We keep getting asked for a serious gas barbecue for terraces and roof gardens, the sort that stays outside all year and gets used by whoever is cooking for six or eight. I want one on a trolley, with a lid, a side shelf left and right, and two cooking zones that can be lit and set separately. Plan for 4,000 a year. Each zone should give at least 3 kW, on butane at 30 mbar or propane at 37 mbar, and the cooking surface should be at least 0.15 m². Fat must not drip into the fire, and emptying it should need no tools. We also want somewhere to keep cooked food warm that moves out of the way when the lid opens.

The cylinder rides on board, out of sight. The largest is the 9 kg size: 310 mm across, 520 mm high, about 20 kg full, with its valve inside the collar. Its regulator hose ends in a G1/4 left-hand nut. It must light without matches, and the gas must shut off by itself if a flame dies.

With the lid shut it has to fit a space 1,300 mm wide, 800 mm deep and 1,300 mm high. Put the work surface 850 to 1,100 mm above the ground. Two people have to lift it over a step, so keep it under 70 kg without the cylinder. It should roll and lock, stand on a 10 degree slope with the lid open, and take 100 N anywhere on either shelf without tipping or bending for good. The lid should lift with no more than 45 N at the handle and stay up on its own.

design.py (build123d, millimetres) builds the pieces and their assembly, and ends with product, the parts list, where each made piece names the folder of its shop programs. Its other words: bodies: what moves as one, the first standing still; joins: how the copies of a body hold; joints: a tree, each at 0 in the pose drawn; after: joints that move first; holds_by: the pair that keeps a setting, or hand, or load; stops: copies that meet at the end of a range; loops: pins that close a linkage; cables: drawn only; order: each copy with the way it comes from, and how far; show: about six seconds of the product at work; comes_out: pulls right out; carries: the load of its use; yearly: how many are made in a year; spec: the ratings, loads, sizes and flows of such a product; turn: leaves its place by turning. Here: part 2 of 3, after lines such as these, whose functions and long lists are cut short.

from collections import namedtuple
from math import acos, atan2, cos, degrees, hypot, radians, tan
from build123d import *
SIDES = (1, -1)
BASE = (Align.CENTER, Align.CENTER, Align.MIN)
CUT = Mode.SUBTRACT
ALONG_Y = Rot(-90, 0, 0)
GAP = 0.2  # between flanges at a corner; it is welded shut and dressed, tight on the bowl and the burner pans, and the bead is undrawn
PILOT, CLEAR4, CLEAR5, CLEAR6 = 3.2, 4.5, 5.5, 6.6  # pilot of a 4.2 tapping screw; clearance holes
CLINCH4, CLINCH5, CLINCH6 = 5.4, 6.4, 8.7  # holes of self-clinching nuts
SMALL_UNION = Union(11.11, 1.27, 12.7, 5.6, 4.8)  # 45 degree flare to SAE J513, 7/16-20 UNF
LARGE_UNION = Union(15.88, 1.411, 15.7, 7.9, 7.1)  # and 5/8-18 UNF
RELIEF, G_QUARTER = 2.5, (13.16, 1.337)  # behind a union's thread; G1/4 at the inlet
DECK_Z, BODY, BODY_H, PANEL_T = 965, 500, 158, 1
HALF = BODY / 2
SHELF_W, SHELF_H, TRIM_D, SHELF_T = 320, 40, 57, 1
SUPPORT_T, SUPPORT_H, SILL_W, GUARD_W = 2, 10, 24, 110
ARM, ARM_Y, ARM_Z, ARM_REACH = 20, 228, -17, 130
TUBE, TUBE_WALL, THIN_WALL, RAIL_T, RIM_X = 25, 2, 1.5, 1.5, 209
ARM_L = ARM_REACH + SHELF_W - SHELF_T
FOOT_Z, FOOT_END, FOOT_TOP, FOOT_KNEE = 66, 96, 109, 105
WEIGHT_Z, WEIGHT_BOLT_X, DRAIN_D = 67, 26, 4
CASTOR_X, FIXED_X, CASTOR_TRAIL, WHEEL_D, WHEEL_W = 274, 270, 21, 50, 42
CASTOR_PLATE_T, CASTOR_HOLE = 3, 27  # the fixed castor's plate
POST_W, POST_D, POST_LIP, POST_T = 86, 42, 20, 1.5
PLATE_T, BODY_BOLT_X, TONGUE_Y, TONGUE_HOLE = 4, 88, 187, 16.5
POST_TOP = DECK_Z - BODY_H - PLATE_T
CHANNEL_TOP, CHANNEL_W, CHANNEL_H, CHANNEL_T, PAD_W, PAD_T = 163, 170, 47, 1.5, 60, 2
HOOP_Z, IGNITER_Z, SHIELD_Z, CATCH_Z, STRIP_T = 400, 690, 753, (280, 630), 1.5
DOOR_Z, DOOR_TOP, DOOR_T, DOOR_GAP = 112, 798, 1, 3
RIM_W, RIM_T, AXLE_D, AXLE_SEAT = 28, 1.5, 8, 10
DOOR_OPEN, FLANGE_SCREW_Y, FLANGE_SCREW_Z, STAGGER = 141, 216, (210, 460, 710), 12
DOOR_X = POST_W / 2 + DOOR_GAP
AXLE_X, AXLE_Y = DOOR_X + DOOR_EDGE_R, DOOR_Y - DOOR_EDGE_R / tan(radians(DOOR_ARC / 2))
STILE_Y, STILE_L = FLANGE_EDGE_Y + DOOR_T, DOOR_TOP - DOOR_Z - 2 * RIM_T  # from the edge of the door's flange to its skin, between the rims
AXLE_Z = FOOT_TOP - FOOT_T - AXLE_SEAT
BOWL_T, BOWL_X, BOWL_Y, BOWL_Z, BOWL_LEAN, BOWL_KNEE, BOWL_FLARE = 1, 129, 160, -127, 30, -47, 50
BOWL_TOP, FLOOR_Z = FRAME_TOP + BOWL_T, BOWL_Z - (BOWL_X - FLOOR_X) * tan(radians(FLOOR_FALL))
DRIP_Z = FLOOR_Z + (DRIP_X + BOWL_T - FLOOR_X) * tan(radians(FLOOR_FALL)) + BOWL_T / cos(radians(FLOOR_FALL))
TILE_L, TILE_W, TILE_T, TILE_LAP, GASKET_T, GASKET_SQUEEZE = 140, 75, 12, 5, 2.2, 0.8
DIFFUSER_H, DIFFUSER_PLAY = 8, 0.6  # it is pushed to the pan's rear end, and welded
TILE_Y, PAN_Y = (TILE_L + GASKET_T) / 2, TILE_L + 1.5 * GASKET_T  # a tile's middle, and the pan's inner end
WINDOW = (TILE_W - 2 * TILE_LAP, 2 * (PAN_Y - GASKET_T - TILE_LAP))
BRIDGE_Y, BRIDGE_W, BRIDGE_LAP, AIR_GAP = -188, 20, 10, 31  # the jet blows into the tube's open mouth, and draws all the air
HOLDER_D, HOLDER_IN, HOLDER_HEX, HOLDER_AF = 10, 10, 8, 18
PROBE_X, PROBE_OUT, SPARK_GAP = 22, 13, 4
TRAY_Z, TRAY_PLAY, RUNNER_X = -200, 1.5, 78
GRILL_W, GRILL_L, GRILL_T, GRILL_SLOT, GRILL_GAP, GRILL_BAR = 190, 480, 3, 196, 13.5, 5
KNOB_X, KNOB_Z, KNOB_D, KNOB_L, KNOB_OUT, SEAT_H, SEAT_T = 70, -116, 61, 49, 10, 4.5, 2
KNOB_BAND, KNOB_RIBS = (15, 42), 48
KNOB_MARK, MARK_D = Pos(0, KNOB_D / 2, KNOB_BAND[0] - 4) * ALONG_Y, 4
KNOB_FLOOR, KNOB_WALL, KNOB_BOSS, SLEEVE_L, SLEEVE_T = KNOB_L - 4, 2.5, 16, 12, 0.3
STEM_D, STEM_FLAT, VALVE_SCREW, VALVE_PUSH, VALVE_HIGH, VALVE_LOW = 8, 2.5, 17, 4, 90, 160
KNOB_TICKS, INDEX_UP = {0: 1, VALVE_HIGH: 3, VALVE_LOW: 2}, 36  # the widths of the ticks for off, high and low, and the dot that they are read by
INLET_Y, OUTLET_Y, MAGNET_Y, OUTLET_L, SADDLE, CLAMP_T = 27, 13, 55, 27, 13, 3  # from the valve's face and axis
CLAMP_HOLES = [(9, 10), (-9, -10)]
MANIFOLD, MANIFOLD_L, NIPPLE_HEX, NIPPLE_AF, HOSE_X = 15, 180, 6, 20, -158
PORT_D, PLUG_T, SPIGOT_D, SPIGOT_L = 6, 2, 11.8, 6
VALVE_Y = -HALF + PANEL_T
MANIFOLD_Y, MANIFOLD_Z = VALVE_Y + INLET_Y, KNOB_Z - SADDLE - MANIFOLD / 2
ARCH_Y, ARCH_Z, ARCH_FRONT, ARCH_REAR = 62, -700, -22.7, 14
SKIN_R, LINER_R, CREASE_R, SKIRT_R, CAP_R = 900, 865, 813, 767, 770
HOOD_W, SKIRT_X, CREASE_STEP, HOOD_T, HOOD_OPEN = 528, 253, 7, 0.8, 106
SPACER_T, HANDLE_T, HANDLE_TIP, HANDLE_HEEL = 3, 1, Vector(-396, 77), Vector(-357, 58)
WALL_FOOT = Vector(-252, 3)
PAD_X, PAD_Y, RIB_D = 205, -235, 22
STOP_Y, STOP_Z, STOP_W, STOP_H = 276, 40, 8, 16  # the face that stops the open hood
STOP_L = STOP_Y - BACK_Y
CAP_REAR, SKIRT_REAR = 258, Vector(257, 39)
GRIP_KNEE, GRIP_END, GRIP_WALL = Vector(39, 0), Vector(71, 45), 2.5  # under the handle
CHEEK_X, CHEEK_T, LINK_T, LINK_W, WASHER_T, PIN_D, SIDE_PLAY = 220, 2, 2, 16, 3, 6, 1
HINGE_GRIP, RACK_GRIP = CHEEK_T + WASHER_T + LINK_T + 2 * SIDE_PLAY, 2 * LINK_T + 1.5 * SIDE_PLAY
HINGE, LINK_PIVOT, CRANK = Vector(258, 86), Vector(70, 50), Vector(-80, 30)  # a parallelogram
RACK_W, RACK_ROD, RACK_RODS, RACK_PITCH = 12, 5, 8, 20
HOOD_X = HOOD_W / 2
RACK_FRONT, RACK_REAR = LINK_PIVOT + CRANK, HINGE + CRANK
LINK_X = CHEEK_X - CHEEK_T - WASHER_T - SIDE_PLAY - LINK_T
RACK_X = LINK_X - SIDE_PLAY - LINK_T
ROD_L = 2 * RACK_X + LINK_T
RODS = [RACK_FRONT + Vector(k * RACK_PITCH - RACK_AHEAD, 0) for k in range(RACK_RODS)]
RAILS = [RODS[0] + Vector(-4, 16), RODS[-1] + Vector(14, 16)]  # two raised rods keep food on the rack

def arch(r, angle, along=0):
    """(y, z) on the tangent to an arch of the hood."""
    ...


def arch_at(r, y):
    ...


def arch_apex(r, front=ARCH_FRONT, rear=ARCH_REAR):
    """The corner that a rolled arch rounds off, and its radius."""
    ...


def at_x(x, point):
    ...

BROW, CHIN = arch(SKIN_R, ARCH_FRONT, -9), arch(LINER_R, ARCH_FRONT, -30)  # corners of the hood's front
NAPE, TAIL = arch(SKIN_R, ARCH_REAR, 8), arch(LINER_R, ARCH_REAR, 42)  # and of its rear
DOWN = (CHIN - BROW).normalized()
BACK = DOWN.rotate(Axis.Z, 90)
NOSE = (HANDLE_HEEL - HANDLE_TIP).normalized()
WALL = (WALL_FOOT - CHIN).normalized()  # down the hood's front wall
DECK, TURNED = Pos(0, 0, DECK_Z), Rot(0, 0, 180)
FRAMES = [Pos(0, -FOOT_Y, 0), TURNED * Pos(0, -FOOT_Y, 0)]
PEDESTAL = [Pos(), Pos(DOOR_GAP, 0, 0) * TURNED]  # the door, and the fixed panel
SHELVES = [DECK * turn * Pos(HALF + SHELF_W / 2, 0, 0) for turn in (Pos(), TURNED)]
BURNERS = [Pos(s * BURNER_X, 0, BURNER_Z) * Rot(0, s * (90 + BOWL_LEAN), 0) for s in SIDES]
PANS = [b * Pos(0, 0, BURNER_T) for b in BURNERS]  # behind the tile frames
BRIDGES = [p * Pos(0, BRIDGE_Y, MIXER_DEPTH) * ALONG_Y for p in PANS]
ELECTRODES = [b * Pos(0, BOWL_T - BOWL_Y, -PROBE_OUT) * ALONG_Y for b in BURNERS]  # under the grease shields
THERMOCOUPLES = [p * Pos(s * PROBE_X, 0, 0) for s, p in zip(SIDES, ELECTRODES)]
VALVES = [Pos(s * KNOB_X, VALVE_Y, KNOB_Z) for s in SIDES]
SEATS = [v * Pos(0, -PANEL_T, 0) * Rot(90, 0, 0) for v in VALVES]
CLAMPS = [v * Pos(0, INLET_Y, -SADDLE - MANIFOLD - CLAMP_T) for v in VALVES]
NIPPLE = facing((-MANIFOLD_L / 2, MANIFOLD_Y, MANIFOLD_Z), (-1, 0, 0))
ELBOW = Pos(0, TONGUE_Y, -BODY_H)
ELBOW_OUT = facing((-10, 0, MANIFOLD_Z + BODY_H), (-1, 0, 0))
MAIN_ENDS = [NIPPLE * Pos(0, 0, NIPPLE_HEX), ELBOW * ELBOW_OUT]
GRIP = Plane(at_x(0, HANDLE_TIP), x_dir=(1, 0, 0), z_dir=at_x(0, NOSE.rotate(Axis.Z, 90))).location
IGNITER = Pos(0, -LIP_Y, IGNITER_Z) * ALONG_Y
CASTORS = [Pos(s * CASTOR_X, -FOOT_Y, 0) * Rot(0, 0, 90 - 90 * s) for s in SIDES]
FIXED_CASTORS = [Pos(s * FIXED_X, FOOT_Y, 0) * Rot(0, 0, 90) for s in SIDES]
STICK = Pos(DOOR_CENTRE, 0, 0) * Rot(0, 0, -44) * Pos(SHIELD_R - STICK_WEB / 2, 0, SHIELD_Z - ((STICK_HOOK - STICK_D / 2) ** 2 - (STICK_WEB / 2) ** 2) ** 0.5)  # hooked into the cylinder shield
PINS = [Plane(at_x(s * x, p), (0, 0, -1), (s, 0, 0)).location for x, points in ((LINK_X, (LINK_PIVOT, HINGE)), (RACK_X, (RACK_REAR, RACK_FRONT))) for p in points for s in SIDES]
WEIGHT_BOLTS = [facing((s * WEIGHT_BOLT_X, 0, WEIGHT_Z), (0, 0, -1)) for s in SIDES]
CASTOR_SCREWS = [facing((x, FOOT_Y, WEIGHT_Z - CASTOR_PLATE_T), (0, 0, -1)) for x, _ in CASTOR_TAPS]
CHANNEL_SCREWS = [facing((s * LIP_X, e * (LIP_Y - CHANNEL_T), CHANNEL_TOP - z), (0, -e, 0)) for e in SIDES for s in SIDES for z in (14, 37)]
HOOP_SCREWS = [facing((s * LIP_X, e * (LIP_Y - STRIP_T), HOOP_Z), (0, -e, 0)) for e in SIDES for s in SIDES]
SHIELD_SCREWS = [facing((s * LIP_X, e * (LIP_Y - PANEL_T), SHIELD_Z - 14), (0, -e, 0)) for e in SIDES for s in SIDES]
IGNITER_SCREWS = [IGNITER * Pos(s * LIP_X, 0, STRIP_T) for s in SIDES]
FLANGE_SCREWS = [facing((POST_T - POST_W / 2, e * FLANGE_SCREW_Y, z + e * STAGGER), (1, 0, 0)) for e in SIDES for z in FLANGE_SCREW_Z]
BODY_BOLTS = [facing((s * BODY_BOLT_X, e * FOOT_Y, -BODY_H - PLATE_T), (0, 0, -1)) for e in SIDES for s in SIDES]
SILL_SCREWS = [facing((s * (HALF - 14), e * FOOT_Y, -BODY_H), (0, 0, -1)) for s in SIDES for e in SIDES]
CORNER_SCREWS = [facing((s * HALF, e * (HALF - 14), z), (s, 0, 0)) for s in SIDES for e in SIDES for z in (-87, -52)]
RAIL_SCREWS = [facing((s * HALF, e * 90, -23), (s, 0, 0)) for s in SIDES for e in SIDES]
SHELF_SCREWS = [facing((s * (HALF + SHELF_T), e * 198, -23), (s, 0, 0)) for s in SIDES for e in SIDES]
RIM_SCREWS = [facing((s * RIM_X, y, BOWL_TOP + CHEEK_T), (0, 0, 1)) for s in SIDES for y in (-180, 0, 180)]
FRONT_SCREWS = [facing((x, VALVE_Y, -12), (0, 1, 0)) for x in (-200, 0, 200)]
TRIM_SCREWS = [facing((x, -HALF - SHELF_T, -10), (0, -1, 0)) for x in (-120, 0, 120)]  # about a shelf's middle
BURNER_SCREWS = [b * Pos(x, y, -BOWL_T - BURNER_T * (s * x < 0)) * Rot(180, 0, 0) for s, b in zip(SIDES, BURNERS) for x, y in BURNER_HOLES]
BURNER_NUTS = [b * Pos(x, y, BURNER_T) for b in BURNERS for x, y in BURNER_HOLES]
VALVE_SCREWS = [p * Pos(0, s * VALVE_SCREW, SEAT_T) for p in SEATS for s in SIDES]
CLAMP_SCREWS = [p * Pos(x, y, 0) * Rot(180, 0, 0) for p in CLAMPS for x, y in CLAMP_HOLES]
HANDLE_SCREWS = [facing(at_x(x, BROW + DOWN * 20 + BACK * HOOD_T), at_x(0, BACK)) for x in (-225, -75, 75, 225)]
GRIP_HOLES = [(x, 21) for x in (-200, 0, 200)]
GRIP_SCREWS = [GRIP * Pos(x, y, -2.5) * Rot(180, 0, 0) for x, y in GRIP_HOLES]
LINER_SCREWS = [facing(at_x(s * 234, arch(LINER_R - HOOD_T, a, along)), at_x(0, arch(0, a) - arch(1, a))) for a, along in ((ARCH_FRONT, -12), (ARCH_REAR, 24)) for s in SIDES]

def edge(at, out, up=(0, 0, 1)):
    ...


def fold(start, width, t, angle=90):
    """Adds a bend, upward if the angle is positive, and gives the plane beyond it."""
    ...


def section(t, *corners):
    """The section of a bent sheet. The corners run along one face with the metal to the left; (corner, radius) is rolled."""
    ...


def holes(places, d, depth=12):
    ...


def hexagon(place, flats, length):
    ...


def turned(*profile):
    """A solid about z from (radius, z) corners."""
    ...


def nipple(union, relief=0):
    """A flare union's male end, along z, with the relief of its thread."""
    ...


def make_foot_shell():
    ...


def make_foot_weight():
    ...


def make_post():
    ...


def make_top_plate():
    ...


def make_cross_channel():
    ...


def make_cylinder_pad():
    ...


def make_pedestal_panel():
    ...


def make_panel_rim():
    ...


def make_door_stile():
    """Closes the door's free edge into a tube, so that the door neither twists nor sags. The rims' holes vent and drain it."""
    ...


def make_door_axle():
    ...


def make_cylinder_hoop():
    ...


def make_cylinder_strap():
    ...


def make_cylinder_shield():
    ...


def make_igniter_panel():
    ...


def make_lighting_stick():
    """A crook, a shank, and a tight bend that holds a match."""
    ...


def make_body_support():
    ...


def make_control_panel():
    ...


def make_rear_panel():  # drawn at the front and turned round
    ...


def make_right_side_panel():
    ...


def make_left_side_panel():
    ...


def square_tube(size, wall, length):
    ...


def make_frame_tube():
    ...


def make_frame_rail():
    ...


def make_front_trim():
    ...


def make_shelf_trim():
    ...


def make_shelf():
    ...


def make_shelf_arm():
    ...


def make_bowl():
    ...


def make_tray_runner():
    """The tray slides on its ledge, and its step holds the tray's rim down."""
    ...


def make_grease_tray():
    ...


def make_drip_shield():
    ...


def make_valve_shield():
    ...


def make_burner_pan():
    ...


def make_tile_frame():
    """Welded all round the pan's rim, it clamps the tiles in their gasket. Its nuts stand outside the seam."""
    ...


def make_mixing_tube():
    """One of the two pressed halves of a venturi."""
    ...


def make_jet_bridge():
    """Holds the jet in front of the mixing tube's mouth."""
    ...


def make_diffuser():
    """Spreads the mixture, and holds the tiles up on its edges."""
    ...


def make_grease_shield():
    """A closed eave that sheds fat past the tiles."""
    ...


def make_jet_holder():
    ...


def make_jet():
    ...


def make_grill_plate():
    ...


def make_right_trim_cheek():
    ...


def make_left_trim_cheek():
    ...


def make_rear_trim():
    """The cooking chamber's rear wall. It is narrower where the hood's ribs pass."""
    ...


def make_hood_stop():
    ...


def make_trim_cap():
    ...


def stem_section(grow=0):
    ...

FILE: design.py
def knob_moulding():
    r, draft = KNOB_D / 2, tan(radians(1))
    rear, front = KNOB_BAND

    def ribbed(z):
        return [Vector(r - z * draft - (k % 4 > 1) * 1.1, 0).rotate(Axis.Z, 90 * k / KNOB_RIBS) for k in range(4 * KNOB_RIBS)]

    core = r - 0.9
    with BuildPart() as p:
        add(turned((0, 0), (r + 0.1, 0), (r + 0.1 - rear * draft, rear), (0, rear)))
        for z in KNOB_BAND:
            with BuildSketch(Plane.XY.offset(z)):
                Polygon(*ribbed(z), align=None)
        loft(ruled=True)
        top = core - 0.4 - KNOB_L * draft
        add(turned((0, front), (core - 0.4 - front * draft, front), (top, KNOB_L - 0.5), (top - 0.5, KNOB_L), (20, KNOB_L), (19.5, KNOB_L - 0.8), (16.5, KNOB_L - 0.8), (16, KNOB_L - 1.5), (0, KNOB_L - 1.5)))
        inside, roof = core - KNOB_WALL, KNOB_L - KNOB_WALL
        add(turned((0, 0), (inside, 0), (inside - roof * draft, roof), (20, roof), (16, KNOB_FLOOR), (0, KNOB_FLOOR)), mode=CUT)
        fillet(p.edges().filter_by_position(Axis.Z, roof, roof).sort_by(SortBy.LENGTH)[-1], 1)
        for angle, width in KNOB_TICKS.items():
            with Locations(Rot(0, 0, -angle) * Pos(0, 24, KNOB_L)):
                Box(width, 5, 0.8, mode=CUT)
        with BuildSketch(Plane.XY.offset(KNOB_FLOOR)):
            add(stem_section(SLEEVE_T + 1.8))
        extrude(amount=-KNOB_BOSS, taper=0.6)
        fillet(p.edges().filter_by_position(Axis.Z, KNOB_FLOOR, KNOB_FLOOR).filter_by(lambda e: e.length < 50), 0.6)
        with BuildSketch(Plane.XY.offset(KNOB_FLOOR)):
            add(stem_section(SLEEVE_T))  # for the spring sleeve on the valve's 8 mm stem and its flat
        extrude(amount=-KNOB_BOSS, taper=-0.6, mode=CUT)
    return p.part


def make_knob():
    with BuildPart() as p:
        add(knob_moulding())
        add(KNOB_MARK * turned((0, 1), (MARK_D / 2, 1), (MARK_D / 2, -0.2), (0, -1.4)), mode=CUT)  # the mark for off
    return p.part


def make_knob_seat():
    r = KNOB_D / 2
    with BuildPart() as p:
        add(turned((STEM_D / 2 + 1.2, 0), (r - 0.2, 0), (r, SEAT_H), (r - 1.9, SEAT_H), (r - 2.2, SEAT_T), (STEM_D / 2 + 1.3, SEAT_T)))
        fillet(p.edges().filter_by_position(Axis.Z, SEAT_T, SEAT_T).sort_by(SortBy.LENGTH)[-1], 0.6)
        holes([(0, s * VALVE_SCREW, 0) for s in SIDES], CLEAR4)
    return p.part


def make_manifold():
    with BuildPart() as p:
        add(square_tube(MANIFOLD, THIN_WALL, MANIFOLD_L))
        holes([(s * KNOB_X, 0, MANIFOLD / 2) for s in SIDES], PORT_D, 6)
    return p.part


def make_manifold_cap():
    with BuildPart() as p:
        with BuildSketch():
            RectangleRounded(MANIFOLD - 1, MANIFOLD - 1, 2)
        extrude(amount=PLUG_T)
    return p.part


def make_manifold_nipple():
    with BuildPart() as p:
        hexagon(Pos(), NIPPLE_AF, NIPPLE_HEX)
        add(turned((0, -SPIGOT_L), (SPIGOT_D / 2 - 0.5, -SPIGOT_L), (SPIGOT_D / 2, 0.5 - SPIGOT_L), (SPIGOT_D / 2, 0), (0, 0)))
        add(Pos(0, 0, NIPPLE_HEX) * nipple(LARGE_UNION, RELIEF))
        holes([(0, 0, 0)], LARGE_UNION.bore, 50)
    return p.part


def make_valve_clamp():
    with BuildPart() as p:
        with BuildSketch():
            RectangleRounded(32, 34, 4)
            with Locations(*CLAMP_HOLES):
                Circle(CLEAR4 / 2, mode=CUT)
        extrude(amount=CLAMP_T)
    return p.part


# Hood
def make_hood_skin():
    with BuildPart() as p:
        with BuildSketch(Plane.YZ):
            add(section(HOOD_T, arch(LINER_R, ARCH_REAR, 16), TAIL, NAPE, arch_apex(SKIN_R), BROW, CHIN, arch(LINER_R, ARCH_FRONT, -5)))
        extrude(amount=HOOD_X - HOOD_T, both=True)
        holes(HANDLE_SCREWS, CLEAR5)
        holes(LINER_SCREWS, CLINCH4, 4)
    return p.part


def make_hood_band():
    with BuildPart() as p:
        with BuildSketch(Plane.YZ) as side:
            with BuildLine():
                Line(BROW, CHIN)
                RadiusArc(CHIN, TAIL, LINER_R - 40)
                Line(TAIL, NAPE)
                RadiusArc(NAPE, BROW, -SKIN_R)
            make_face()
            fillet(side.vertices(), 2 * HOOD_T)
        extrude(amount=HOOD_T / 2, both=True)
    return p.part


def make_hood_liner():
    t, x, sill = HOOD_T, HOOD_X - HOOD_T - 0.5, CHEEK_X - CHEEK_T - 2.5
    crease = (LINER_R - CREASE_R) / WALL.dot((arch(0, ARCH_FRONT) - arch(1, ARCH_FRONT)))
    wall = edge(at_x(0, CHIN), at_x(0, WALL), at_x(0, WALL.rotate(Axis.Z, 90)))
    length = (WALL_FOOT - CHIN).length
    with BuildPart() as p:
        with BuildSketch(Plane.YZ):
            add(section(t, arch(LINER_R, ARCH_REAR, 36), arch_apex(LINER_R), CHIN, WALL_FOOT, WALL_FOOT + Vector(26, 0)))
        extrude(amount=x, both=True)
        with BuildSketch(wall):  # the front wall follows the cheeks
            Polygon((HOOD_X, 0), (HOOD_X, length), (sill, length), (sill, length - 3), (SKIRT_X - t, length - 3), (SKIRT_X - t, crease - 3), (SKIRT_X + CREASE_STEP - 2 * t, crease - 14), (x - 1.5, 3), (x - 1.5, 0), align=None)
            mirror(about=Plane.YZ)
        extrude(amount=2, both=True, mode=CUT)
        with Locations(*[(s * (sill + 50), WALL_FOOT.X, WALL_FOOT.Y) for s in SIDES]):
            Box(100, 60, 4, mode=CUT)
        holes(LINER_SCREWS, CLINCH4 + 0.4)
        holes([(s * PAD_X, PAD_Y, WALL_FOOT.Y) for s in SIDES], 6)
    return p.part


def cheek_form(t):
    """The hood's right cheek before it is trimmed: a flat skirt, a step and a cone, t thick on the inside."""
    foot = Vector(SKIRT_X + CREASE_STEP, CREASE_R + 6)
    rise = Vector(HOOD_X - HOOD_T - 0.5, LINER_R - HOOD_T) - foot
    face = section(t, (SKIRT_X, SKIRT_R - 40), ((SKIRT_X, CREASE_R + 2), 2 * t), (foot, 3 * t), foot + rise * 1.8)
    return Solid.revolve(Pos(0, ARCH_Y, ARCH_Z) * Rot(60, 0, 0) * face, 60, Axis((0, ARCH_Y, ARCH_Z), (1, 0, 0)))

def cheek_outline():
    top = LINER_R - HOOD_T - GAP
    front, rear = arch_at(top, CHIN.X + 1), arch_at(top, TAIL.X - 2)
    with BuildSketch() as side:
        with BuildLine():
            Polyline(front, arch_at(CREASE_R + 7, -277), arch_at(CREASE_R - 1, -277), WALL_FOOT)
            RadiusArc(WALL_FOOT, SKIRT_REAR, SKIRT_R)
            Polyline(SKIRT_REAR, arch_at(CREASE_R - 2, 273), arch_at(CREASE_R - 1, 288), rear)
            RadiusArc(rear, front, -top)
        make_face()
    return side.face()


def hood_cheek(s):
    with BuildPart() as p:
        add(cheek_form(HOOD_T))
        extrude(Plane.YZ * cheek_outline(), amount=HOOD_W, both=True, mode=Mode.INTERSECT)
    return p.part if s > 0 else p.part.mirror(Plane.YZ)


def make_right_hood_cheek():
    return hood_cheek(1)


def make_left_hood_cheek():
    return hood_cheek(-1)


def make_hood_rib():
    """Carries the hood from its hinge to its front pads. Its heel lands on a stop when the hood is open."""
    t, r = HOOD_T, LINER_R - HOOD_T
    inside = WALL.rotate(Axis.Z, 90) * t
    front, rear, knee, belly = arch(r, ARCH_FRONT), arch(r, ARCH_REAR), arch_at(r - RIB_D, -268), arch_at(r - RIB_D, RACK_REAR.X - 70)
    ears = [RACK_REAR + Vector(-8, -10), HINGE + Vector(12, -20)]
    heel = [HINGE + (Vector(STOP_Y, z) - HINGE).rotate(Axis.Z, HOOD_OPEN) for z in (STOP_Z + STOP_H / 2 + 3, STOP_Z - STOP_H / 2)]
    with BuildPart() as p:
        with BuildSketch(Plane.YZ) as side:
            with BuildLine():
                Polyline(front, arch(r, ARCH_FRONT, -24), CHIN + WALL * 8 + inside, WALL_FOOT - WALL * 4 + inside, WALL_FOOT + Vector(4, t), WALL_FOOT + Vector(24, t), knee)
                RadiusArc(knee, belly, r - RIB_D)
                Polyline(belly, *ears, *heel, arch(r, ARCH_REAR, 34), rear)
                RadiusArc(rear, front, -r)
            make_face()
            fillet([side.vertices().sort_by_distance(corner)[0] for corner in (knee, *ears)], 10)
            with Locations(HINGE, RACK_REAR):
                Circle(PIN_D / 2 + 0.2, mode=CUT)
        extrude(amount=LINK_T / 2, both=True)
    return p.part


def make_hood_pad():
    h = WALL_FOOT.Y - BOWL_TOP
    with BuildPart() as p:
        add(turned((0, -h), (4.5, -h), (6, 0), (3, 0), (3, HOOD_T), (3.7, HOOD_T), (3.7, HOOD_T + 0.5), (2, 5), (0, 5)))
    return p.part

def make_handle():
    t = HANDLE_T
    top, low = BROW - BACK * SPACER_T + DOWN * 2, CHIN - BACK * SPACER_T
    along = (HANDLE_TIP - top).normalized()
    inward = along.rotate(Axis.Z, 90)
    first, last = top + along * 2 * t / tan(radians(along.get_angle(DOWN) / 2)), HANDLE_TIP - along * 2 * t / tan(radians(NOSE.get_angle(-along) / 2))
    with BuildPart() as p:
        with BuildSketch(Plane.YZ):
            add(section(t, low, top, HANDLE_TIP, HANDLE_TIP + NOSE * 34))
        extrude(amount=HOOD_X - 2 * t, both=True)
        for s in SIDES:
            fold(edge(at_x(s * (HOOD_X - 2 * t), (first + last) / 2), (s, 0, 0), at_x(0, inward)), (last - first).length - 1, t)
            with BuildSketch(Plane.YZ.offset(s * HOOD_X)):
                Polygon(top + DOWN * 2 * t / DOWN.dot(inward), HANDLE_TIP + NOSE * 2 * t / NOSE.dot(inward), HANDLE_HEEL, low, align=None)
            extrude(amount=-s * t)
        holes(HANDLE_SCREWS, CLINCH5)
        holes(GRIP_SCREWS, PILOT)
    return p.part


def make_handle_spacer():
    with BuildPart() as p:
        with BuildSketch():
            RectangleRounded(HOOD_W - 4, 36, 2)
            with Locations(*[(s.position.X, 0) for s in HANDLE_SCREWS]):
                Circle(CLEAR5 / 2 + 0.25, mode=CUT)
        extrude(amount=SPACER_T)
    return p.part


def make_grip_strip():
    with BuildPart() as p:
        with BuildSketch(Plane.YZ) as profile:
            add(section(GRIP_WALL, GRIP_END, (GRIP_KNEE, 2), (4, 0)))
            with Locations(*[(y, -GRIP_WALL) for y in (7, 11, 15, 27, 31, 35)]):
                Circle(1)  # ribs for the fingers
            fillet(profile.vertices().filter_by(lambda v: abs(v.Y + GRIP_WALL) < 0.01 and 5 < v.X < 37), 0.7)
        extrude(amount=HOOD_X, both=True)
        with BuildSketch(Plane.XY.offset(50)):
            Rectangle(HOOD_W - 6, 200)
        extrude(amount=-60, taper=1, mode=Mode.INTERSECT)
        holes(GRIP_HOLES, CLEAR4 + 1)
    return p.part


def make_rack_side():
    with BuildPart() as p:
        with BuildSketch(Plane.YZ):
            for start, end in ((RODS[0], RODS[-1]), (RODS[0], RAILS[0]), (RODS[-1], RAILS[1]), (RAILS[1], RACK_REAR)):
                SlotCenterPoint((start + end) / 2, end, RACK_W)
            with Locations(RACK_FRONT, RACK_REAR):
                Circle(PIN_D / 2 + 0.2, mode=CUT)
            with Locations(*RODS, *RAILS):
                Circle(RACK_ROD / 2 + 0.1, mode=CUT)
        extrude(amount=LINK_T / 2, both=True)
    return p.part


def make_rack_rod():
    with BuildPart() as p:
        Cylinder(RACK_ROD / 2, ROD_L, rotation=(0, 90, 0))
    return p.part


def make_rack_link():
    with BuildPart() as p:
        with BuildSketch(Plane.YZ):
            SlotCenterPoint(CRANK / 2, (0, 0), LINK_W)
            with Locations((0, 0), CRANK):
                Circle(PIN_D / 2 + 0.2, mode=CUT)
        extrude(amount=LINK_T / 2, both=True)
    return p.part


# Bought parts
def screw(d, length, head, high, point=0):
    tip = [(0, -length), (d / 10, -length), (d / 2, point - length)] if point else [(0, -length), (d * 0.38, -length), (d / 2, d * 0.12 - length)]
    with BuildPart() as p:
        add(turned(*tip, (d / 2, 0), (head / 2, 0), (head / 2, high * 0.45), (head * 0.3, high), (0, high)))
        with Locations((0, 0, high)):
            Box(d * 0.9, d * 0.2, high, mode=CUT)
            Box(d * 0.2, d * 0.9, high, mode=CUT)
    return p.part


def socket_screw(d, length, head, rim, high, key):
    with BuildPart() as p:
        add(turned((0, -length), (d * 0.4, -length), (d / 2, d * 0.1 - length), (d / 2, 0), (head / 2, 0), (head / 2, rim), (key * 0.7, high), (0, high)))
        with BuildSketch(Plane.XY.offset(high)):
            RegularPolygon(key / 2, 6, major_radius=False)
        extrude(amount=-high * 0.6, mode=CUT)
    return p.part


def hex_screw(d, length, flats, high):
    with BuildPart() as p:
        hexagon(Pos(), flats, high)
        add(turned((0, -length), (d / 2 - 0.6, -length), (d / 2, 0.6 - length), (d / 2, 0), (0, 0)))
    return p.part


def ring(bore, outside, high):
    return turned((bore / 2, 0), (outside / 2, 0), (outside / 2, high), (bore / 2, high))


def clinch_nut(d, shank, outside, high):
    return turned((d / 2, -0.9), (shank / 2, -0.9), (shank / 2, 0), (outside / 2, 0), (outside / 2, high), (d / 2, high))


def nut(d, flats, high):
    with BuildPart() as p:
        hexagon(Pos(), flats, high)
        Cylinder(d / 2, 3 * high, mode=CUT)
    return p.part


def clevis_pin(grip):
    r = PIN_D / 2
    return turned((0, -2), (6, -2), (6, 0), (r, 0), (r, grip), (2, grip), (2, grip + 0.75), (r, grip + 0.75), (r, grip + 1.6), (r - 0.4, grip + 2), (0, grip + 2))


def make_clip():
    with BuildPart() as p:
        add(ring(4, 9, 0.7))
        with Locations((4, 0, 0)):
            Box(8, 3.4, 2, mode=CUT)
    return p.part


def make_rack_clip():
    """A hairpin that fingers pull off, to take the rack out."""
    with BuildPart() as p:
        with BuildSketch():
            for wire, mode in ((0.7, Mode.ADD), (0, CUT)):
                Circle(2 + wire, mode=mode)
                with Locations((-7, 0)):
                    Rectangle(14, 2 + 2 * wire, mode=mode)
                with Locations((-14, 0)):
                    Circle(4 + wire, mode=mode)
            with Locations((2, 0)):
                Rectangle(4, 3.4, mode=CUT)
        extrude(amount=0.7)
    return p.part


def make_castor_wheels():
    y = WHEEL_W / 2
    half = [(4, 9.5), (WHEEL_D / 2, 9.5), (WHEEL_D / 2, y - 1.5), (WHEEL_D / 2 - 1.5, y), (11, y), (10.5, y - 1), (0, y - 1)]
    return Rot(90, 0, 0) * turned(*[(r, -z) for r, z in half[::-1]], *half)


def castor_fork(trail):
    r = WHEEL_D / 2
    with BuildPart() as p:
        with Locations((trail, 0, r)):
            Cylinder(r - 1, 18, rotation=(90, 0, 0))
        with Locations((0, 0, r + 6)):
            Cylinder(8.5, WEIGHT_Z - r - 12, align=BASE)
        holes([Pos(trail, 0, r) * Rot(90, 0, 0)], 8.3, 30)
        with BuildSketch(Plane.XZ * Pos(trail, r)):  # the brake's pedal tips onto the wheels; drawn fixed
            Polygon((27, -2), (38, -4), (38, 0), (25, 17), (22, 16), align=None)
        extrude(amount=14, both=True)
        with Locations((trail + r - 2, 0, r + 8)):
            Box(8, 16, 12)
    return p.part


def castor_pivot(play):
    z = WEIGHT_Z - 6
    return turned((0, z - 24), (5 + play, z - 24), (5 + play, z - 20 + play), (4 + play, z - 20 + play), (4 + play, z), (0, z))


def make_castor_stem():
    with BuildPart() as p:
        hexagon(Pos(0, 0, WEIGHT_Z - 6), 14, 6)
        with Locations((0, 0, WEIGHT_Z)):
            Cylinder(4, 15, align=BASE)  # M8
        add(castor_pivot(0))
    return p.part


def make_castor_fork():
    r = WHEEL_D / 2
    with BuildPart() as p:
        add(castor_fork(CASTOR_TRAIL))
        with BuildSketch(Plane.XZ * Pos(CASTOR_TRAIL, r)):  # hood over the wheels
            Circle(r + 3)
            Circle(r + 1, mode=CUT)
            Polygon((0, 0), (2 * r, 2 * r), (-2 * r, 2 * r), (-2 * r, 0), align=None, mode=Mode.INTERSECT)
        extrude(amount=WHEEL_W / 2 - 1, both=True)
        add(castor_pivot(0.1), mode=CUT)
    return p.part


def make_fixed_castor():
    with BuildPart() as p:
        add(castor_fork(0))
        with Locations((0, 0, WHEEL_D / 2 + 6)):
            Box(32, 18, WEIGHT_Z - WHEEL_D / 2 - 6, align=BASE)
        with BuildSketch(Plane.XY.offset(WEIGHT_Z)):
            RectangleRounded(36, 2 * CASTOR_HOLE + 14, 6)
            with GridLocations(1, 2 * CASTOR_HOLE, 1, 2):
                Circle(CLEAR6 / 2, mode=CUT)
        extrude(amount=-CASTOR_PLATE_T)
    return p.part


def make_door_catch():
    with BuildPart() as p:
        Box(DOOR_GAP, 16, 44, align=(Align.MIN, Align.CENTER, Align.CENTER))
        Box(12, 11.8, 30, align=(Align.MAX, Align.CENTER, Align.CENTER))
        with BuildSketch(Plane.XZ):  # sprung barbs
            Polygon((0, 16.7), (0, 17.9), (-POST_T, 17.9), (-POST_T, 18.5), (-12, 17.3), (-12, 16.3), align=None)
            mirror(about=Plane.XZ)
        extrude(amount=4, both=True)
    return p.part


def make_igniter():
    with BuildPart() as p:
        Box(38, 44, 28, align=(Align.CENTER, Align.CENTER, Align.MAX))
        Cylinder(11, 22, align=BASE)  # M22 x 1.5
        with Locations((0, -22, -8)):
            with GridLocations(7, 1, 5, 1):
                Box(2.8, 12, 0.8)  # two outlets, two switch terminals and earth
        with Locations((0, 0, -26)):
            Cylinder(7.5, 50, align=BASE, mode=CUT)
    return p.part


def make_igniter_cap():
    return turned((11, 10), (14, 10), (14, 28), (12, 30), (0, 30), (0, 26.3), (8, 26.3), (8, 22), (11, 22))


def make_cell_contact():
    return turned((0, 0), (6, 0), (3, 2), (0, 2))


def make_knob_spring():  # a slit spring strip, drawn as a closed sleeve
    with BuildPart() as p:
        with BuildSketch(Plane.XY.offset(KNOB_FLOOR)):
            add(stem_section(SLEEVE_T + 0.04))
        extrude(amount=-SLEEVE_L, taper=-0.6)
        with BuildSketch(Plane.XY.offset(KNOB_FLOOR)):
            add(stem_section(-0.04))
        extrude(amount=-SLEEVE_L, mode=CUT)
    return p.part


def make_cell():
    return turned((0, 0), (7.15, 0), (7.15, 49.1), (2.55, 49.1), (2.55, 50.3), (0, 50.3))


def make_grommet():
    r = TONGUE_HOLE / 2
    return turned((6, -2), (r, -2), (r + 0.7, 0), (r, 0), (r, PLATE_T), (r + 2, PLATE_T), (r + 2, PLATE_T + 1.5), (6, PLATE_T + 1.5))


def make_tile():
    with BuildPart() as p:
        Box(TILE_W, TILE_L, TILE_T, align=BASE)
        with GridLocations(10, 10, 6, 13):
            Cylinder(2.5, 3 * TILE_T, mode=CUT)
    return p.part


def make_tile_gasket():
    """Wraps the edges of both tiles, and lies between them."""
    wrap = GASKET_T + GASKET_SQUEEZE
    with BuildPart() as p:
        with BuildSketch(Plane.XY.offset(-GASKET_SQUEEZE)):
            Rectangle(TILE_W + 2 * wrap, 2 * (PAN_Y + GASKET_SQUEEZE))
        extrude(amount=wrap + TILE_T)
        Box(*WINDOW, 2 * GASKET_T, mode=CUT)
        with Locations(*[(0, e * (TILE_Y + GASKET_SQUEEZE / 4), GASKET_T) for e in SIDES]):
            Box(TILE_W, TILE_L - GASKET_SQUEEZE / 2, TILE_T, align=BASE, mode=CUT)
    return p.part


def probe(length, d):
    with BuildPart() as p:
        hexagon(Pos(), 12, 3)
        add(turned((0, -18), (1.2, -18), (1.2, -10), (4, -10), (4, 3), (d, 3), (d, 16), (1, 16), (1, length), (0, length)))
    return p.part


def make_thermocouple():
    return probe(45, 3)


def make_electrode():
    tip = BOWL_Y - BOWL_T - WINDOW[1] / 2 + 3  # over the tile; it sparks to the edge of the bowl's window
    with BuildPart() as p:
        add(probe(tip + 1, 3.5))
        with Locations(Pos(0, -1, tip) * Rot(90, 0, 0)):
            Cylinder(0.9, PROBE_OUT - BOWL_T - 1 - (SPARK_GAP**2 - 2**2) ** 0.5, align=BASE)
        with Locations((0, -0.5, tip)):
            Box(1.4, 1.4, 1.4)
    return p.part


def valve_outlet(s):
    """Where the outlet's thread ends, pointing at the burner on that side; about the valve's origin."""
    mouth = BRIDGES[s < 0].position - VALVES[s < 0].position
    way = Vector(mouth.X, 0, mouth.Z).normalized()
    return Plane(Vector(0, OUTLET_Y, 0) + way * (OUTLET_L - SMALL_UNION.length), x_dir=(0, 1, 0), z_dir=way).location


def valve_body(s):
    """Plug valve with flame failure magnet and ignition switch."""
    # Its off lock, return spring and magnet are undrawn, and the plug slides with the stem
    outlet = valve_outlet(s)
    with BuildPart() as p:
        add(ALONG_Y * turned((0, 0), (11, 0), (11, 48), (8, 48), (8, 62), (0, 62)))
        with Locations((0, MAGNET_Y, -12)):
            Cylinder(3, 12, align=BASE)  # the thermocouple plugs in from below
        with Locations((0, 2, 0)):
            Box(16, 4, 2 * VALVE_SCREW + 10)
        with Locations((0, INLET_Y, -SADDLE)):
            Box(28, 32, SADDLE, align=BASE)
        with Locations((0, 34, 9)):
            Box(10, 20, 10, align=BASE)  # switch
        with Locations((0, 30, 19), (0, 38, 19)):
            Box(2.8, 0.8, 6, align=BASE)
        with Locations(outlet):
            Cylinder(6, 12, align=(Align.CENTER, Align.CENTER, Align.MAX))
        add(outlet * nipple(SMALL_UNION))
        add(ALONG_Y * turned((0, 0), (4.05, 0), (4.05, 3), (5.05, 3), (5.05, 40 + VALVE_PUSH), (0, 40 + VALVE_PUSH)), mode=CUT)
        holes([outlet], SMALL_UNION.bore, 2 * SMALL_UNION.length + 1)
        add(Pos(0, INLET_Y, -SADDLE) * ring(PORT_D - 0.2, 10.6, 1.15), mode=CUT)  # seat of the O-ring
        add(Pos(0, INLET_Y, -SADDLE - 2.5) * ring(4, PORT_D - 0.2, 2.5))  # spigot in the manifold's port
        holes([(0, INLET_Y, -SADDLE)], 4, 2 * SADDLE)
        holes([(x, INLET_Y + y, -SADDLE) for x, y in CLAMP_HOLES], 4, 20)
        holes([Pos(0, 0, e * VALVE_SCREW) * ALONG_Y for e in SIDES], 4)
        add(stop_sector(VALVE_LOW + 20, 0.1, VALVE_PUSH), mode=CUT)
    return p.part


def stop_sector(angle, play, push=0):
    face = Face(Wire.make_polygon([(0, 34 - play, 0), (8 + play, 34 - play, 0), (8 + play, 37 + play + push, 0), (0, 37 + play + push, 0)]))
    return Solid.revolve(face, angle, Axis((0, 0, 0), (0, -1, 0)))


def make_valve_plug():
    out = PANEL_T + KNOB_OUT + KNOB_FLOOR
    with BuildPart() as p:
        add(ALONG_Y * turned((0, -20), (4, -20), (4, 3), (5, 3), (5, OUTLET_Y - 5), (3.5, OUTLET_Y - 5), (3.5, OUTLET_Y + 2.5), (5, OUTLET_Y + 2.5), (5, 40), (0, 40)))
        with BuildSketch(Plane.XZ.offset(20)):
            add(stem_section())
        extrude(amount=out - 20)
        add(stop_sector(20, 0))
        holes([Pos(0, (OUTLET_Y + INLET_Y) / 2, 0) * ALONG_Y], 4.4, INLET_Y - OUTLET_Y + 5)
        holes([(0, OUTLET_Y, 0)], 3.6)
        for angle, d in ((VALVE_HIGH, 4), (VALVE_LOW, 0.8)):
            with Locations(Pos(0, INLET_Y, 0) * Rot(0, 180 + angle, 0)):
                Cylinder(d / 2, 6, align=BASE, mode=CUT)
        with Locations(Pos(0, INLET_Y - VALVE_PUSH / 2 - 1, 0) * Rot(0, 180 + VALVE_HIGH, 0)):
            Box(3, VALVE_PUSH + 2, 6, align=BASE, mode=CUT)  # keeps the port open while the knob is held in
    return p.part


def hose(ends, corners, union, flats, d, radius):
    """A corrugated hose between two nipples, with its union nuts."""
    # The wall is 0.2 thick and the nuts swivel; drawn as the corrugations' envelope, in one piece
    with BuildPart() as p:
        with BuildLine() as line:
            FilletPolyline((ends[0] * Pos(0, 0, union.length)).position, *corners, (ends[1] * Pos(0, 0, union.length)).position, radius=radius)
        path = line.wire()
        with BuildSketch(Plane(path @ 0, z_dir=path % 0)):
            Circle(d / 2)
            Circle(d / 2 - 1.5, mode=CUT)
        sweep(path=path)
        for end in ends:
            add(end * Pos(0, 0, 3) * nut(d - 3, flats, union.length + 1))
            add(end * nipple(union), mode=CUT)
    return p.part


def branch_ends(s):
    return [VALVES[s < 0] * valve_outlet(s), BRIDGES[s < 0] * Pos(0, 0, -HOLDER_HEX) * Rot(180, 0, 0)]


def branch_hose(s):
    mouth = BRIDGES[s < 0].position
    return hose(branch_ends(s), [(mouth.X, VALVE_Y + OUTLET_Y, mouth.Z)], SMALL_UNION, 14, 8, 22)


def make_main_hose():
    return hose(MAIN_ENDS, [(HOSE_X, MANIFOLD_Y, MANIFOLD_Z), (HOSE_X, TONGUE_Y, MANIFOLD_Z)], LARGE_UNION, 19, 10, 35)


def make_inlet_elbow():
    z = ELBOW_OUT.position.Z
    with BuildPart() as p:
        Box(20, 20, z + 10, align=BASE)
        add(turned((0, 0), (8, 0), (8, -13), (G_QUARTER[0] / 2, -13), (G_QUARTER[0] / 2, -27), (0, -27)))  # M16 x 1.5 bulkhead; the G1/4 inlet is left-handed, and listed without its hand
        add(ELBOW_OUT * nipple(LARGE_UNION))
        holes([(0, 0, z - 30)], 7, 67)
        holes([ELBOW_OUT * Pos(0, 0, 3)], LARGE_UNION.bore, 2 * LARGE_UNION.length)
    return p.part


def make_hose_tail():
    """Takes the 8 mm hose from the cylinder's regulator."""
    with BuildPart() as p:
        hexagon(Pos(0, 0, -31), 17, 15)
        add(turned((0, -31), (4.2, -31), (4.2, -41), (4.8, -41), (4.2, -47), (4.8, -47), (3.8, -53), (0, -53)))
        holes([(0, 0, 0)], G_QUARTER[0], 54)
        holes([(0, 0, -40)], 6, 30)
    return p.part


def behind(screws, grip):
    """The nuts of these screws."""
    return [s * Pos(0, 0, -grip) * Rot(180, 0, 0) for s in screws]


if __name__ == "__main__":
    foot_shell, foot_weight, top_plate, cylinder_pad = make_foot_shell(), make_foot_weight(), make_top_plate(), make_cylinder_pad()
    post, pedestal_panel, panel_rim, door_catch = make_post(), make_pedestal_panel(), make_panel_rim(), make_door_catch()
    stem, fork, wheels, fixed_castor = make_castor_stem(), make_castor_fork(), make_castor_wheels(), make_fixed_castor()
    support, frame_tube, frame_rail = make_body_support(), make_frame_tube(), make_frame_rail()
    shelf, shelf_trim, shelf_arm = make_shelf(), make_shelf_trim(), make_shelf_arm()

    runner, pan, mixer, diffuser, tile, gasket = make_tray_runner(), make_burner_pan(), make_mixing_tube(), make_diffuser(), make_tile(), make_tile_gasket()
    grease_shield, bridge, holder, jet, electrode, thermocouple = make_grease_shield(), make_jet_bridge(), make_jet_holder(), make_jet(), make_electrode(), make_thermocouple()
    grill, cap, knob, seat, clamp, plug = make_grill_plate(), make_trim_cap(), make_knob(), make_knob_seat(), make_valve_clamp(), make_valve_plug()
    hood_band, rib, pad, rack_side, rod, link = make_hood_band(), make_hood_rib(), make_hood_pad(), make_rack_side(), make_rack_rod(), make_rack_link()
    tile_frame, hood_stop, rack_clip = make_tile_frame(), make_hood_stop(), make_rack_clip()
    tapping, m5, m4_short, m4_long = screw(4.2, 9.5, 8, 3.5, 3.4), screw(5, 10, 9.5, 3.7), screw(4, 8, 8, 3.1), screw(4, 25, 8, 3.1)
    m6_short, m6_long = socket_screw(6, 12, 10.5, 0.5, 3.3, 4), socket_screw(6, 50, 10, 5.4, 6, 5)
    m5_hex, m6_hex, door_spacer = hex_screw(5, 10, 8, 3.5), hex_screw(6, 12, 10, 4), ring(8.4, 14, DOOR_Z - FOOT_TOP)
    clinch4, clinch5, clinch6, m8_nut = clinch_nut(4, CLINCH4, 7.9, 2), clinch_nut(5, CLINCH5, 8.7, 2), clinch_nut(6, CLINCH6, 11, 4), nut(8, 13, 4)
    hinge_pin, rack_pin, clip, washer, o_ring = clevis_pin(HINGE_GRIP), clevis_pin(RACK_GRIP), make_clip(), ring(6.4, 17, WASHER_T), Solid.make_torus(4.25, 0.75)
    assembly = Compound(children=[
        *[f * foot_shell for f in FRAMES],  # Foot shell
        *[f * foot_weight for f in FRAMES],  # Foot weight
        *[f * post for f in FRAMES],  # Post
        *[f * Pos(0, 0, POST_TOP) * top_plate for f in FRAMES],  # Top plate
        *[f * p * m6_long for f in FRAMES for p in WEIGHT_BOLTS],  # Weight bolt
        *[f * p * clinch6 for f in FRAMES for p in behind(WEIGHT_BOLTS, FOOT_TOP - WEIGHT_Z)],  # Weight nut

        *[c * stem for c in CASTORS],  # Castor stem
        *[c * fork for c in CASTORS],  # Castor fork
        *[c * Pos(CASTOR_TRAIL, 0, WHEEL_D / 2) * wheels for c in CASTORS],  # Castor wheels
        *[c * fixed_castor for c in FIXED_CASTORS],  # Fixed castor
        *[c * Pos(0, 0, WHEEL_D / 2) * wheels for c in FIXED_CASTORS],  # Rear wheels
        *[p * m6_short for p in CASTOR_SCREWS],  # Castor screw
        Pos(0, 0, CHANNEL_TOP) * make_cross_channel(),  # Cross channel-1
        *[p * m6_hex for p in CHANNEL_SCREWS],  # Channel screw
        *[p * clinch6 for p in behind(CHANNEL_SCREWS, CHANNEL_T + POST_T)],  # Channel nut
        *[Pos(s * ((CHANNEL_W - PAD_W) / 2 - 3), 0, CHANNEL_TOP) * cylinder_pad for s in SIDES],  # Cylinder pad
        *[p * pedestal_panel for p in PEDESTAL],  # Pedestal panel
        *[p * Pos(0, 0, z) * panel_rim for p in PEDESTAL for z in (DOOR_Z, DOOR_TOP - RIM_T)],  # Panel rim
        Pos(DOOR_X + DOOR_T, -STILE_Y, DOOR_Z + RIM_T) * make_door_stile(),  # Door stile-1
        *[p * tapping for p in FLANGE_SCREWS],  # Flange screw
        Pos(AXLE_X, AXLE_Y, AXLE_Z) * make_door_axle(),  # Door axle-1
        *[Pos(AXLE_X, AXLE_Y, z) * door_spacer for z in (FOOT_TOP, DOOR_TOP)],  # Door spacer
        Pos(AXLE_X, AXLE_Y, DOOR_TOP + DOOR_Z - FOOT_TOP) * ring(8.4, 16, 1.6),  # Door shim-1
        *[Pos(POST_W / 2, -FLANGE_SCREW_Y, z) * door_catch for z in CATCH_Z],  # Door catch
        Pos(0, 0, HOOP_Z) * make_cylinder_hoop(),  # Cylinder hoop-1
        Pos(0, 0, HOOP_Z) * TURNED * make_cylinder_strap(),  # Cylinder strap-1
        *[p * tapping for p in HOOP_SCREWS],  # Hoop screw
        Pos(0, 0, SHIELD_Z) * make_cylinder_shield(),  # Cylinder shield-1
        *[p * tapping for p in SHIELD_SCREWS],  # Shield screw
        IGNITER * make_igniter_panel(),  # Igniter panel-1
        *[p * tapping for p in IGNITER_SCREWS],  # Igniter screw
        IGNITER * make_igniter(),  # Igniter-1
        IGNITER * Pos(0, 0, STRIP_T) * nut(22, 28, 6),  # Igniter nut-1
        IGNITER * make_igniter_cap(),  # Igniter cap-1
        IGNITER * Pos(0, 0, -26) * make_cell_contact(),  # Cell contact-1
        IGNITER * Pos(0, 0, -24) * make_cell(),  # Cell-1
        Pos(0, -TONGUE_Y, POST_TOP) * make_grommet(),  # Grommet-1
        STICK * make_lighting_stick(),  # Lighting stick-1
        *[f * DECK * Pos(0, 0, PANEL_T - BODY_H) * support for f in FRAMES],  # Body support
        *[DECK * p * m6_short for p in BODY_BOLTS],  # Body bolt
        *[DECK * p * clinch6 for p in behind(BODY_BOLTS, PLATE_T + PANEL_T + SUPPORT_T)],  # Body nut
        DECK * make_control_panel(),  # Control panel-1
        DECK * TURNED * make_rear_panel(),  # Rear panel-1
        DECK * make_right_side_panel(),  # Right side panel-1
        DECK * make_left_side_panel(),  # Left side panel-1
        *[DECK * p * tapping for p in SILL_SCREWS],  # Sill screw
        *[DECK * p * tapping for p in CORNER_SCREWS],  # Corner screw
        *[DECK * Pos(0, e * ARM_Y, ARM_Z) * frame_tube for e in SIDES],  # Frame tube
        *[DECK * turn * frame_rail for turn in (Pos(), TURNED)],  # Frame rail
        *[DECK * p * m5 for p in RAIL_SCREWS],  # Rail screw
        *[DECK * p * clinch5 for p in behind(RAIL_SCREWS, PANEL_T + RAIL_T)],  # Rail nut
        DECK * Pos(0, -HALF - TRIM_D / 2, 0) * make_front_trim(),  # Front trim-1
        *[DECK * p * tapping for p in FRONT_SCREWS],  # Front screw
        *[p * shelf for p in SHELVES],  # Shelf
        *[p * Pos(SHELF_W / 2 - SHELF_T - ARM_L / 2, e * ARM_Y, ARM_Z) * shelf_arm for p in SHELVES for e in SIDES],  # Shelf arm
        *[Pos(p.position) * Pos(0, -HALF - TRIM_D / 2, 0) * shelf_trim for p in SHELVES],  # Shelf trim
        *[Pos(p.position) * s * m5_hex for p in SHELVES for s in TRIM_SCREWS],  # Trim screw
        *[Pos(p.position) * s * clinch5 for p in SHELVES for s in behind(TRIM_SCREWS, 2 * SHELF_T)],  # Trim nut
        *[DECK * p * m5 for p in SHELF_SCREWS],  # Shelf screw
        *[DECK * p * clinch5 for p in behind(SHELF_SCREWS, SHELF_T + PANEL_T + RAIL_T)],  # Shelf nut
        DECK * make_bowl(),  # Bowl-1
        *[DECK * turn * runner for turn in (Pos(), TURNED)],  # Tray runner
        DECK * Pos(0, -BOWL_Y, -87) * make_valve_shield(),  # Valve shield-1
        DECK * Pos(0, 0, TRAY_Z) * make_grease_tray(),  # Grease tray-1
        DECK * Pos(0, 0, DRIP_Z) * make_drip_shield(),  # Drip shield-1
        *[DECK * p * pan for p in PANS],  # Burner pan
        *[DECK * m * Pos(0, 0, AIR_GAP) * turn * mixer for m in BRIDGES for turn in (Pos(), TURNED)],  # Mixing tube
        *[DECK * m * Rot(0, 0, 90) * bridge for m in BRIDGES],  # Jet bridge
        *[DECK * p * Pos(0, DIFFUSER_PLAY / 2, GASKET_T + TILE_T + DIFFUSER_H) * diffuser for p in PANS],  # Diffuser
        *[DECK * p * Pos(0, e * TILE_Y, GASKET_T) * tile for p in PANS for e in SIDES],  # Tile
        *[DECK * p * gasket for p in PANS],  # Tile gasket
        *[DECK * b * tile_frame for b in BURNERS],  # Tile frame
        *[DECK * b * turn * grease_shield for b, turn in zip(BURNERS, (TURNED, Pos()))],  # Grease shield
        *[DECK * p * m4_short for p in BURNER_SCREWS],  # Burner screw
        *[DECK * p * clinch4 for p in BURNER_NUTS],  # Burner nut
        *[DECK * m * holder for m in BRIDGES],  # Jet holder
        *[DECK * m * Pos(0, 0, HOLDER_IN) * jet for m in BRIDGES],  # Jet
        *[DECK * p * electrode for p in ELECTRODES],  # Electrode
        *[DECK * p * thermocouple for p in THERMOCOUPLES],  # Thermocouple
        *[DECK * p * m8_nut for p in behind(ELECTRODES + THERMOCOUPLES, BOWL_T)],  # Probe nut
        *[DECK * Pos(s * (GRILL_W / 2 + 0.5), 0, BOWL_TOP + GRILL_T) * grill for s in SIDES],  # Grill plate
        DECK * make_right_trim_cheek(),  # Right trim cheek-1
        DECK * make_left_trim_cheek(),  # Left trim cheek-1
        *[DECK * Pos(s * (HALF + CHEEK_X) / 2, 0, 0) * cap for s in SIDES],  # Trim cap
        DECK * make_rear_trim(),  # Rear trim-1
        *[DECK * Pos(s * (CHEEK_X - CHEEK_T - STOP_W / 2), STOP_Y - STOP_L / 2, STOP_Z) * hood_stop for s in SIDES],  # Hood stop
        *[DECK * p * m5 for p in RIM_SCREWS],  # Rim screw
        *[DECK * p * clinch5 for p in behind(RIM_SCREWS, CHEEK_T + BOWL_T + RAIL_T)],  # Rim nut
        DECK * VALVES[0] * valve_body(1),  # Right valve-1
        DECK * VALVES[0] * plug,  # Right valve plug-1
        DECK * VALVES[1] * valve_body(-1),  # Left valve-1
        DECK * VALVES[1] * plug,  # Left valve plug-1
        *[DECK * v * Pos(0, INLET_Y, 0.575 - SADDLE) * o_ring for v in VALVES],  # Valve seal
        *[DECK * p * clamp for p in CLAMPS],  # Valve clamp
        *[DECK * p * m4_long for p in CLAMP_SCREWS],  # Clamp screw
        *[DECK * p * m4_short for p in VALVE_SCREWS],  # Valve screw
        *[DECK * p * seat for p in SEATS],  # Knob seat
        *[DECK * p * Pos(0, 0, KNOB_OUT) * knob for p in SEATS],  # Knob
        *[DECK * p * Pos(0, 0, KNOB_OUT) * make_knob_spring() for p in SEATS],  # Knob spring
        DECK * Pos(0, MANIFOLD_Y, MANIFOLD_Z) * make_manifold(),  # Manifold-1
        DECK * Pos(MANIFOLD_L / 2, MANIFOLD_Y, MANIFOLD_Z) * Rot(0, 90, 0) * make_manifold_cap(),  # Manifold cap-1
        DECK * NIPPLE * make_manifold_nipple(),  # Manifold nipple-1
        DECK * branch_hose(1),  # Right hose-1
        DECK * branch_hose(-1),  # Left hose-1
        DECK * make_main_hose(),  # Main hose-1
        DECK * ELBOW * make_inlet_elbow(),  # Inlet elbow-1
        DECK * behind([ELBOW], PLATE_T)[0] * nut(16, 24, 8),  # Elbow nut-1
        DECK * ELBOW * make_hose_tail(),  # Hose tail-1
        DECK * make_hood_skin(),  # Hood skin-1
        *[DECK * Pos(s * (HOOD_X - HOOD_T / 2), 0, 0) * hood_band for s in SIDES],  # Hood band
        DECK * make_hood_liner(),  # Hood liner-1
        DECK * make_right_hood_cheek(),  # Right hood cheek-1
        DECK * make_left_hood_cheek(),  # Left hood cheek-1
        *[DECK * Pos(s * (LINK_X + LINK_T / 2), 0, 0) * rib for s in SIDES],  # Hood rib
        *[DECK * p * m4_short for p in LINER_SCREWS],  # Liner screw
        *[DECK * p * clinch4 for p in behind(LINER_SCREWS, 2 * HOOD_T)],  # Liner nut
        *[DECK * Pos(s * PAD_X, PAD_Y, WALL_FOOT.Y) * pad for s in SIDES],  # Hood pad
        DECK * make_handle(),  # Handle-1
        DECK * edge(at_x(0, BROW + DOWN * 20), at_x(0, DOWN), at_x(0, -BACK)).location * make_handle_spacer(),  # Handle spacer-1
        *[DECK * p * m5 for p in HANDLE_SCREWS],  # Handle screw
        *[DECK * p * clinch5 for p in behind(HANDLE_SCREWS, HOOD_T + SPACER_T + HANDLE_T)],  # Handle nut
        DECK * GRIP * make_grip_strip(),  # Grip strip-1
        *[DECK * p * tapping for p in GRIP_SCREWS],  # Grip screw
        *[DECK * Pos(s * (RACK_X + LINK_T / 2), 0, 0) * rack_side for s in SIDES],  # Rack side
        *[DECK * Pos(at_x(0, at)) * rod for at in RODS + RAILS],  # Rack rod
        *[DECK * Pos(at_x(s * (LINK_X + LINK_T / 2), LINK_PIVOT)) * link for s in SIDES],  # Rack link

        *[DECK * p * hinge_pin for p in PINS[:4]],  # Hinge pin
        *[DECK * p * rack_pin for p in PINS[4:]],  # Rack pin
        *[DECK * p * Pos(0, 0, HINGE_GRIP) * clip for p in PINS[:4]],  # Clip
        *[DECK * p * Pos(0, 0, RACK_GRIP) * rack_clip for p in PINS[4:]],  # Rack clip
        *[DECK * p * Pos(0, 0, LINK_T + SIDE_PLAY) * washer for p in PINS[:4]],  # Pivot washer
    ])


# The product
X, Y, Z = Vector(1, 0, 0), Vector(0, 1, 0), Vector(0, 0, 1)
GREY, STEEL = "#8a8d90 paint", "stainless steel"
MADE = {
    ("steel DC01", GREY): ["Foot shell", "Post", "Cross channel", "Pedestal panel", "Panel rim", "Cylinder hoop", "Cylinder shield", "Igniter panel",
                           "Body support", "Control panel", "Rear panel", "Right side panel", "Left side panel", "Shelf", "Door stile"],
    ("mild steel S235", GREY): ["Top plate", "Shelf arm"],
    ("steel DC01", "black paint"): ["Frame rail"],  # silicone paint, for the heat of the bowl's rim
    ("mild steel S235", "black paint"): ["Frame tube"],
    ("cast iron", "black paint"): ["Foot weight"],
    ("stainless steel 304", STEEL): ["Door axle", "Front trim", "Shelf trim", "Bowl", "Tray runner", "Valve shield", "Grease tray", "Drip shield", "Burner pan", "Mixing tube", "Jet bridge", "Diffuser",
                                     "Grease shield", "Grill plate", "Right trim cheek", "Left trim cheek", "Trim cap", "Valve clamp", "Manifold", "Manifold cap", "Manifold nipple", "Hood skin", "Hood band",
                                     "Hood liner", "Right hood cheek", "Left hood cheek", "Hood rib", "Handle", "Rack side", "Rack rod", "Rack link",
                                     "Tile frame", "Rear trim", "Hood stop", "Lighting stick"],
    ("brass C360", "brass"): ["Jet holder", "Jet"],
    ("PA6-GF30", "dark grey plastic"): ["Knob", "Grip strip"],
    ("zinc", "chrome"): ["Knob seat"],
    ("silicone", "black rubber"): ["Hood pad"],
    ("rubber EPDM", "black rubber"): ["Cylinder pad"],
    ("phenolic laminate", "black plastic"): ["Handle spacer"],
}
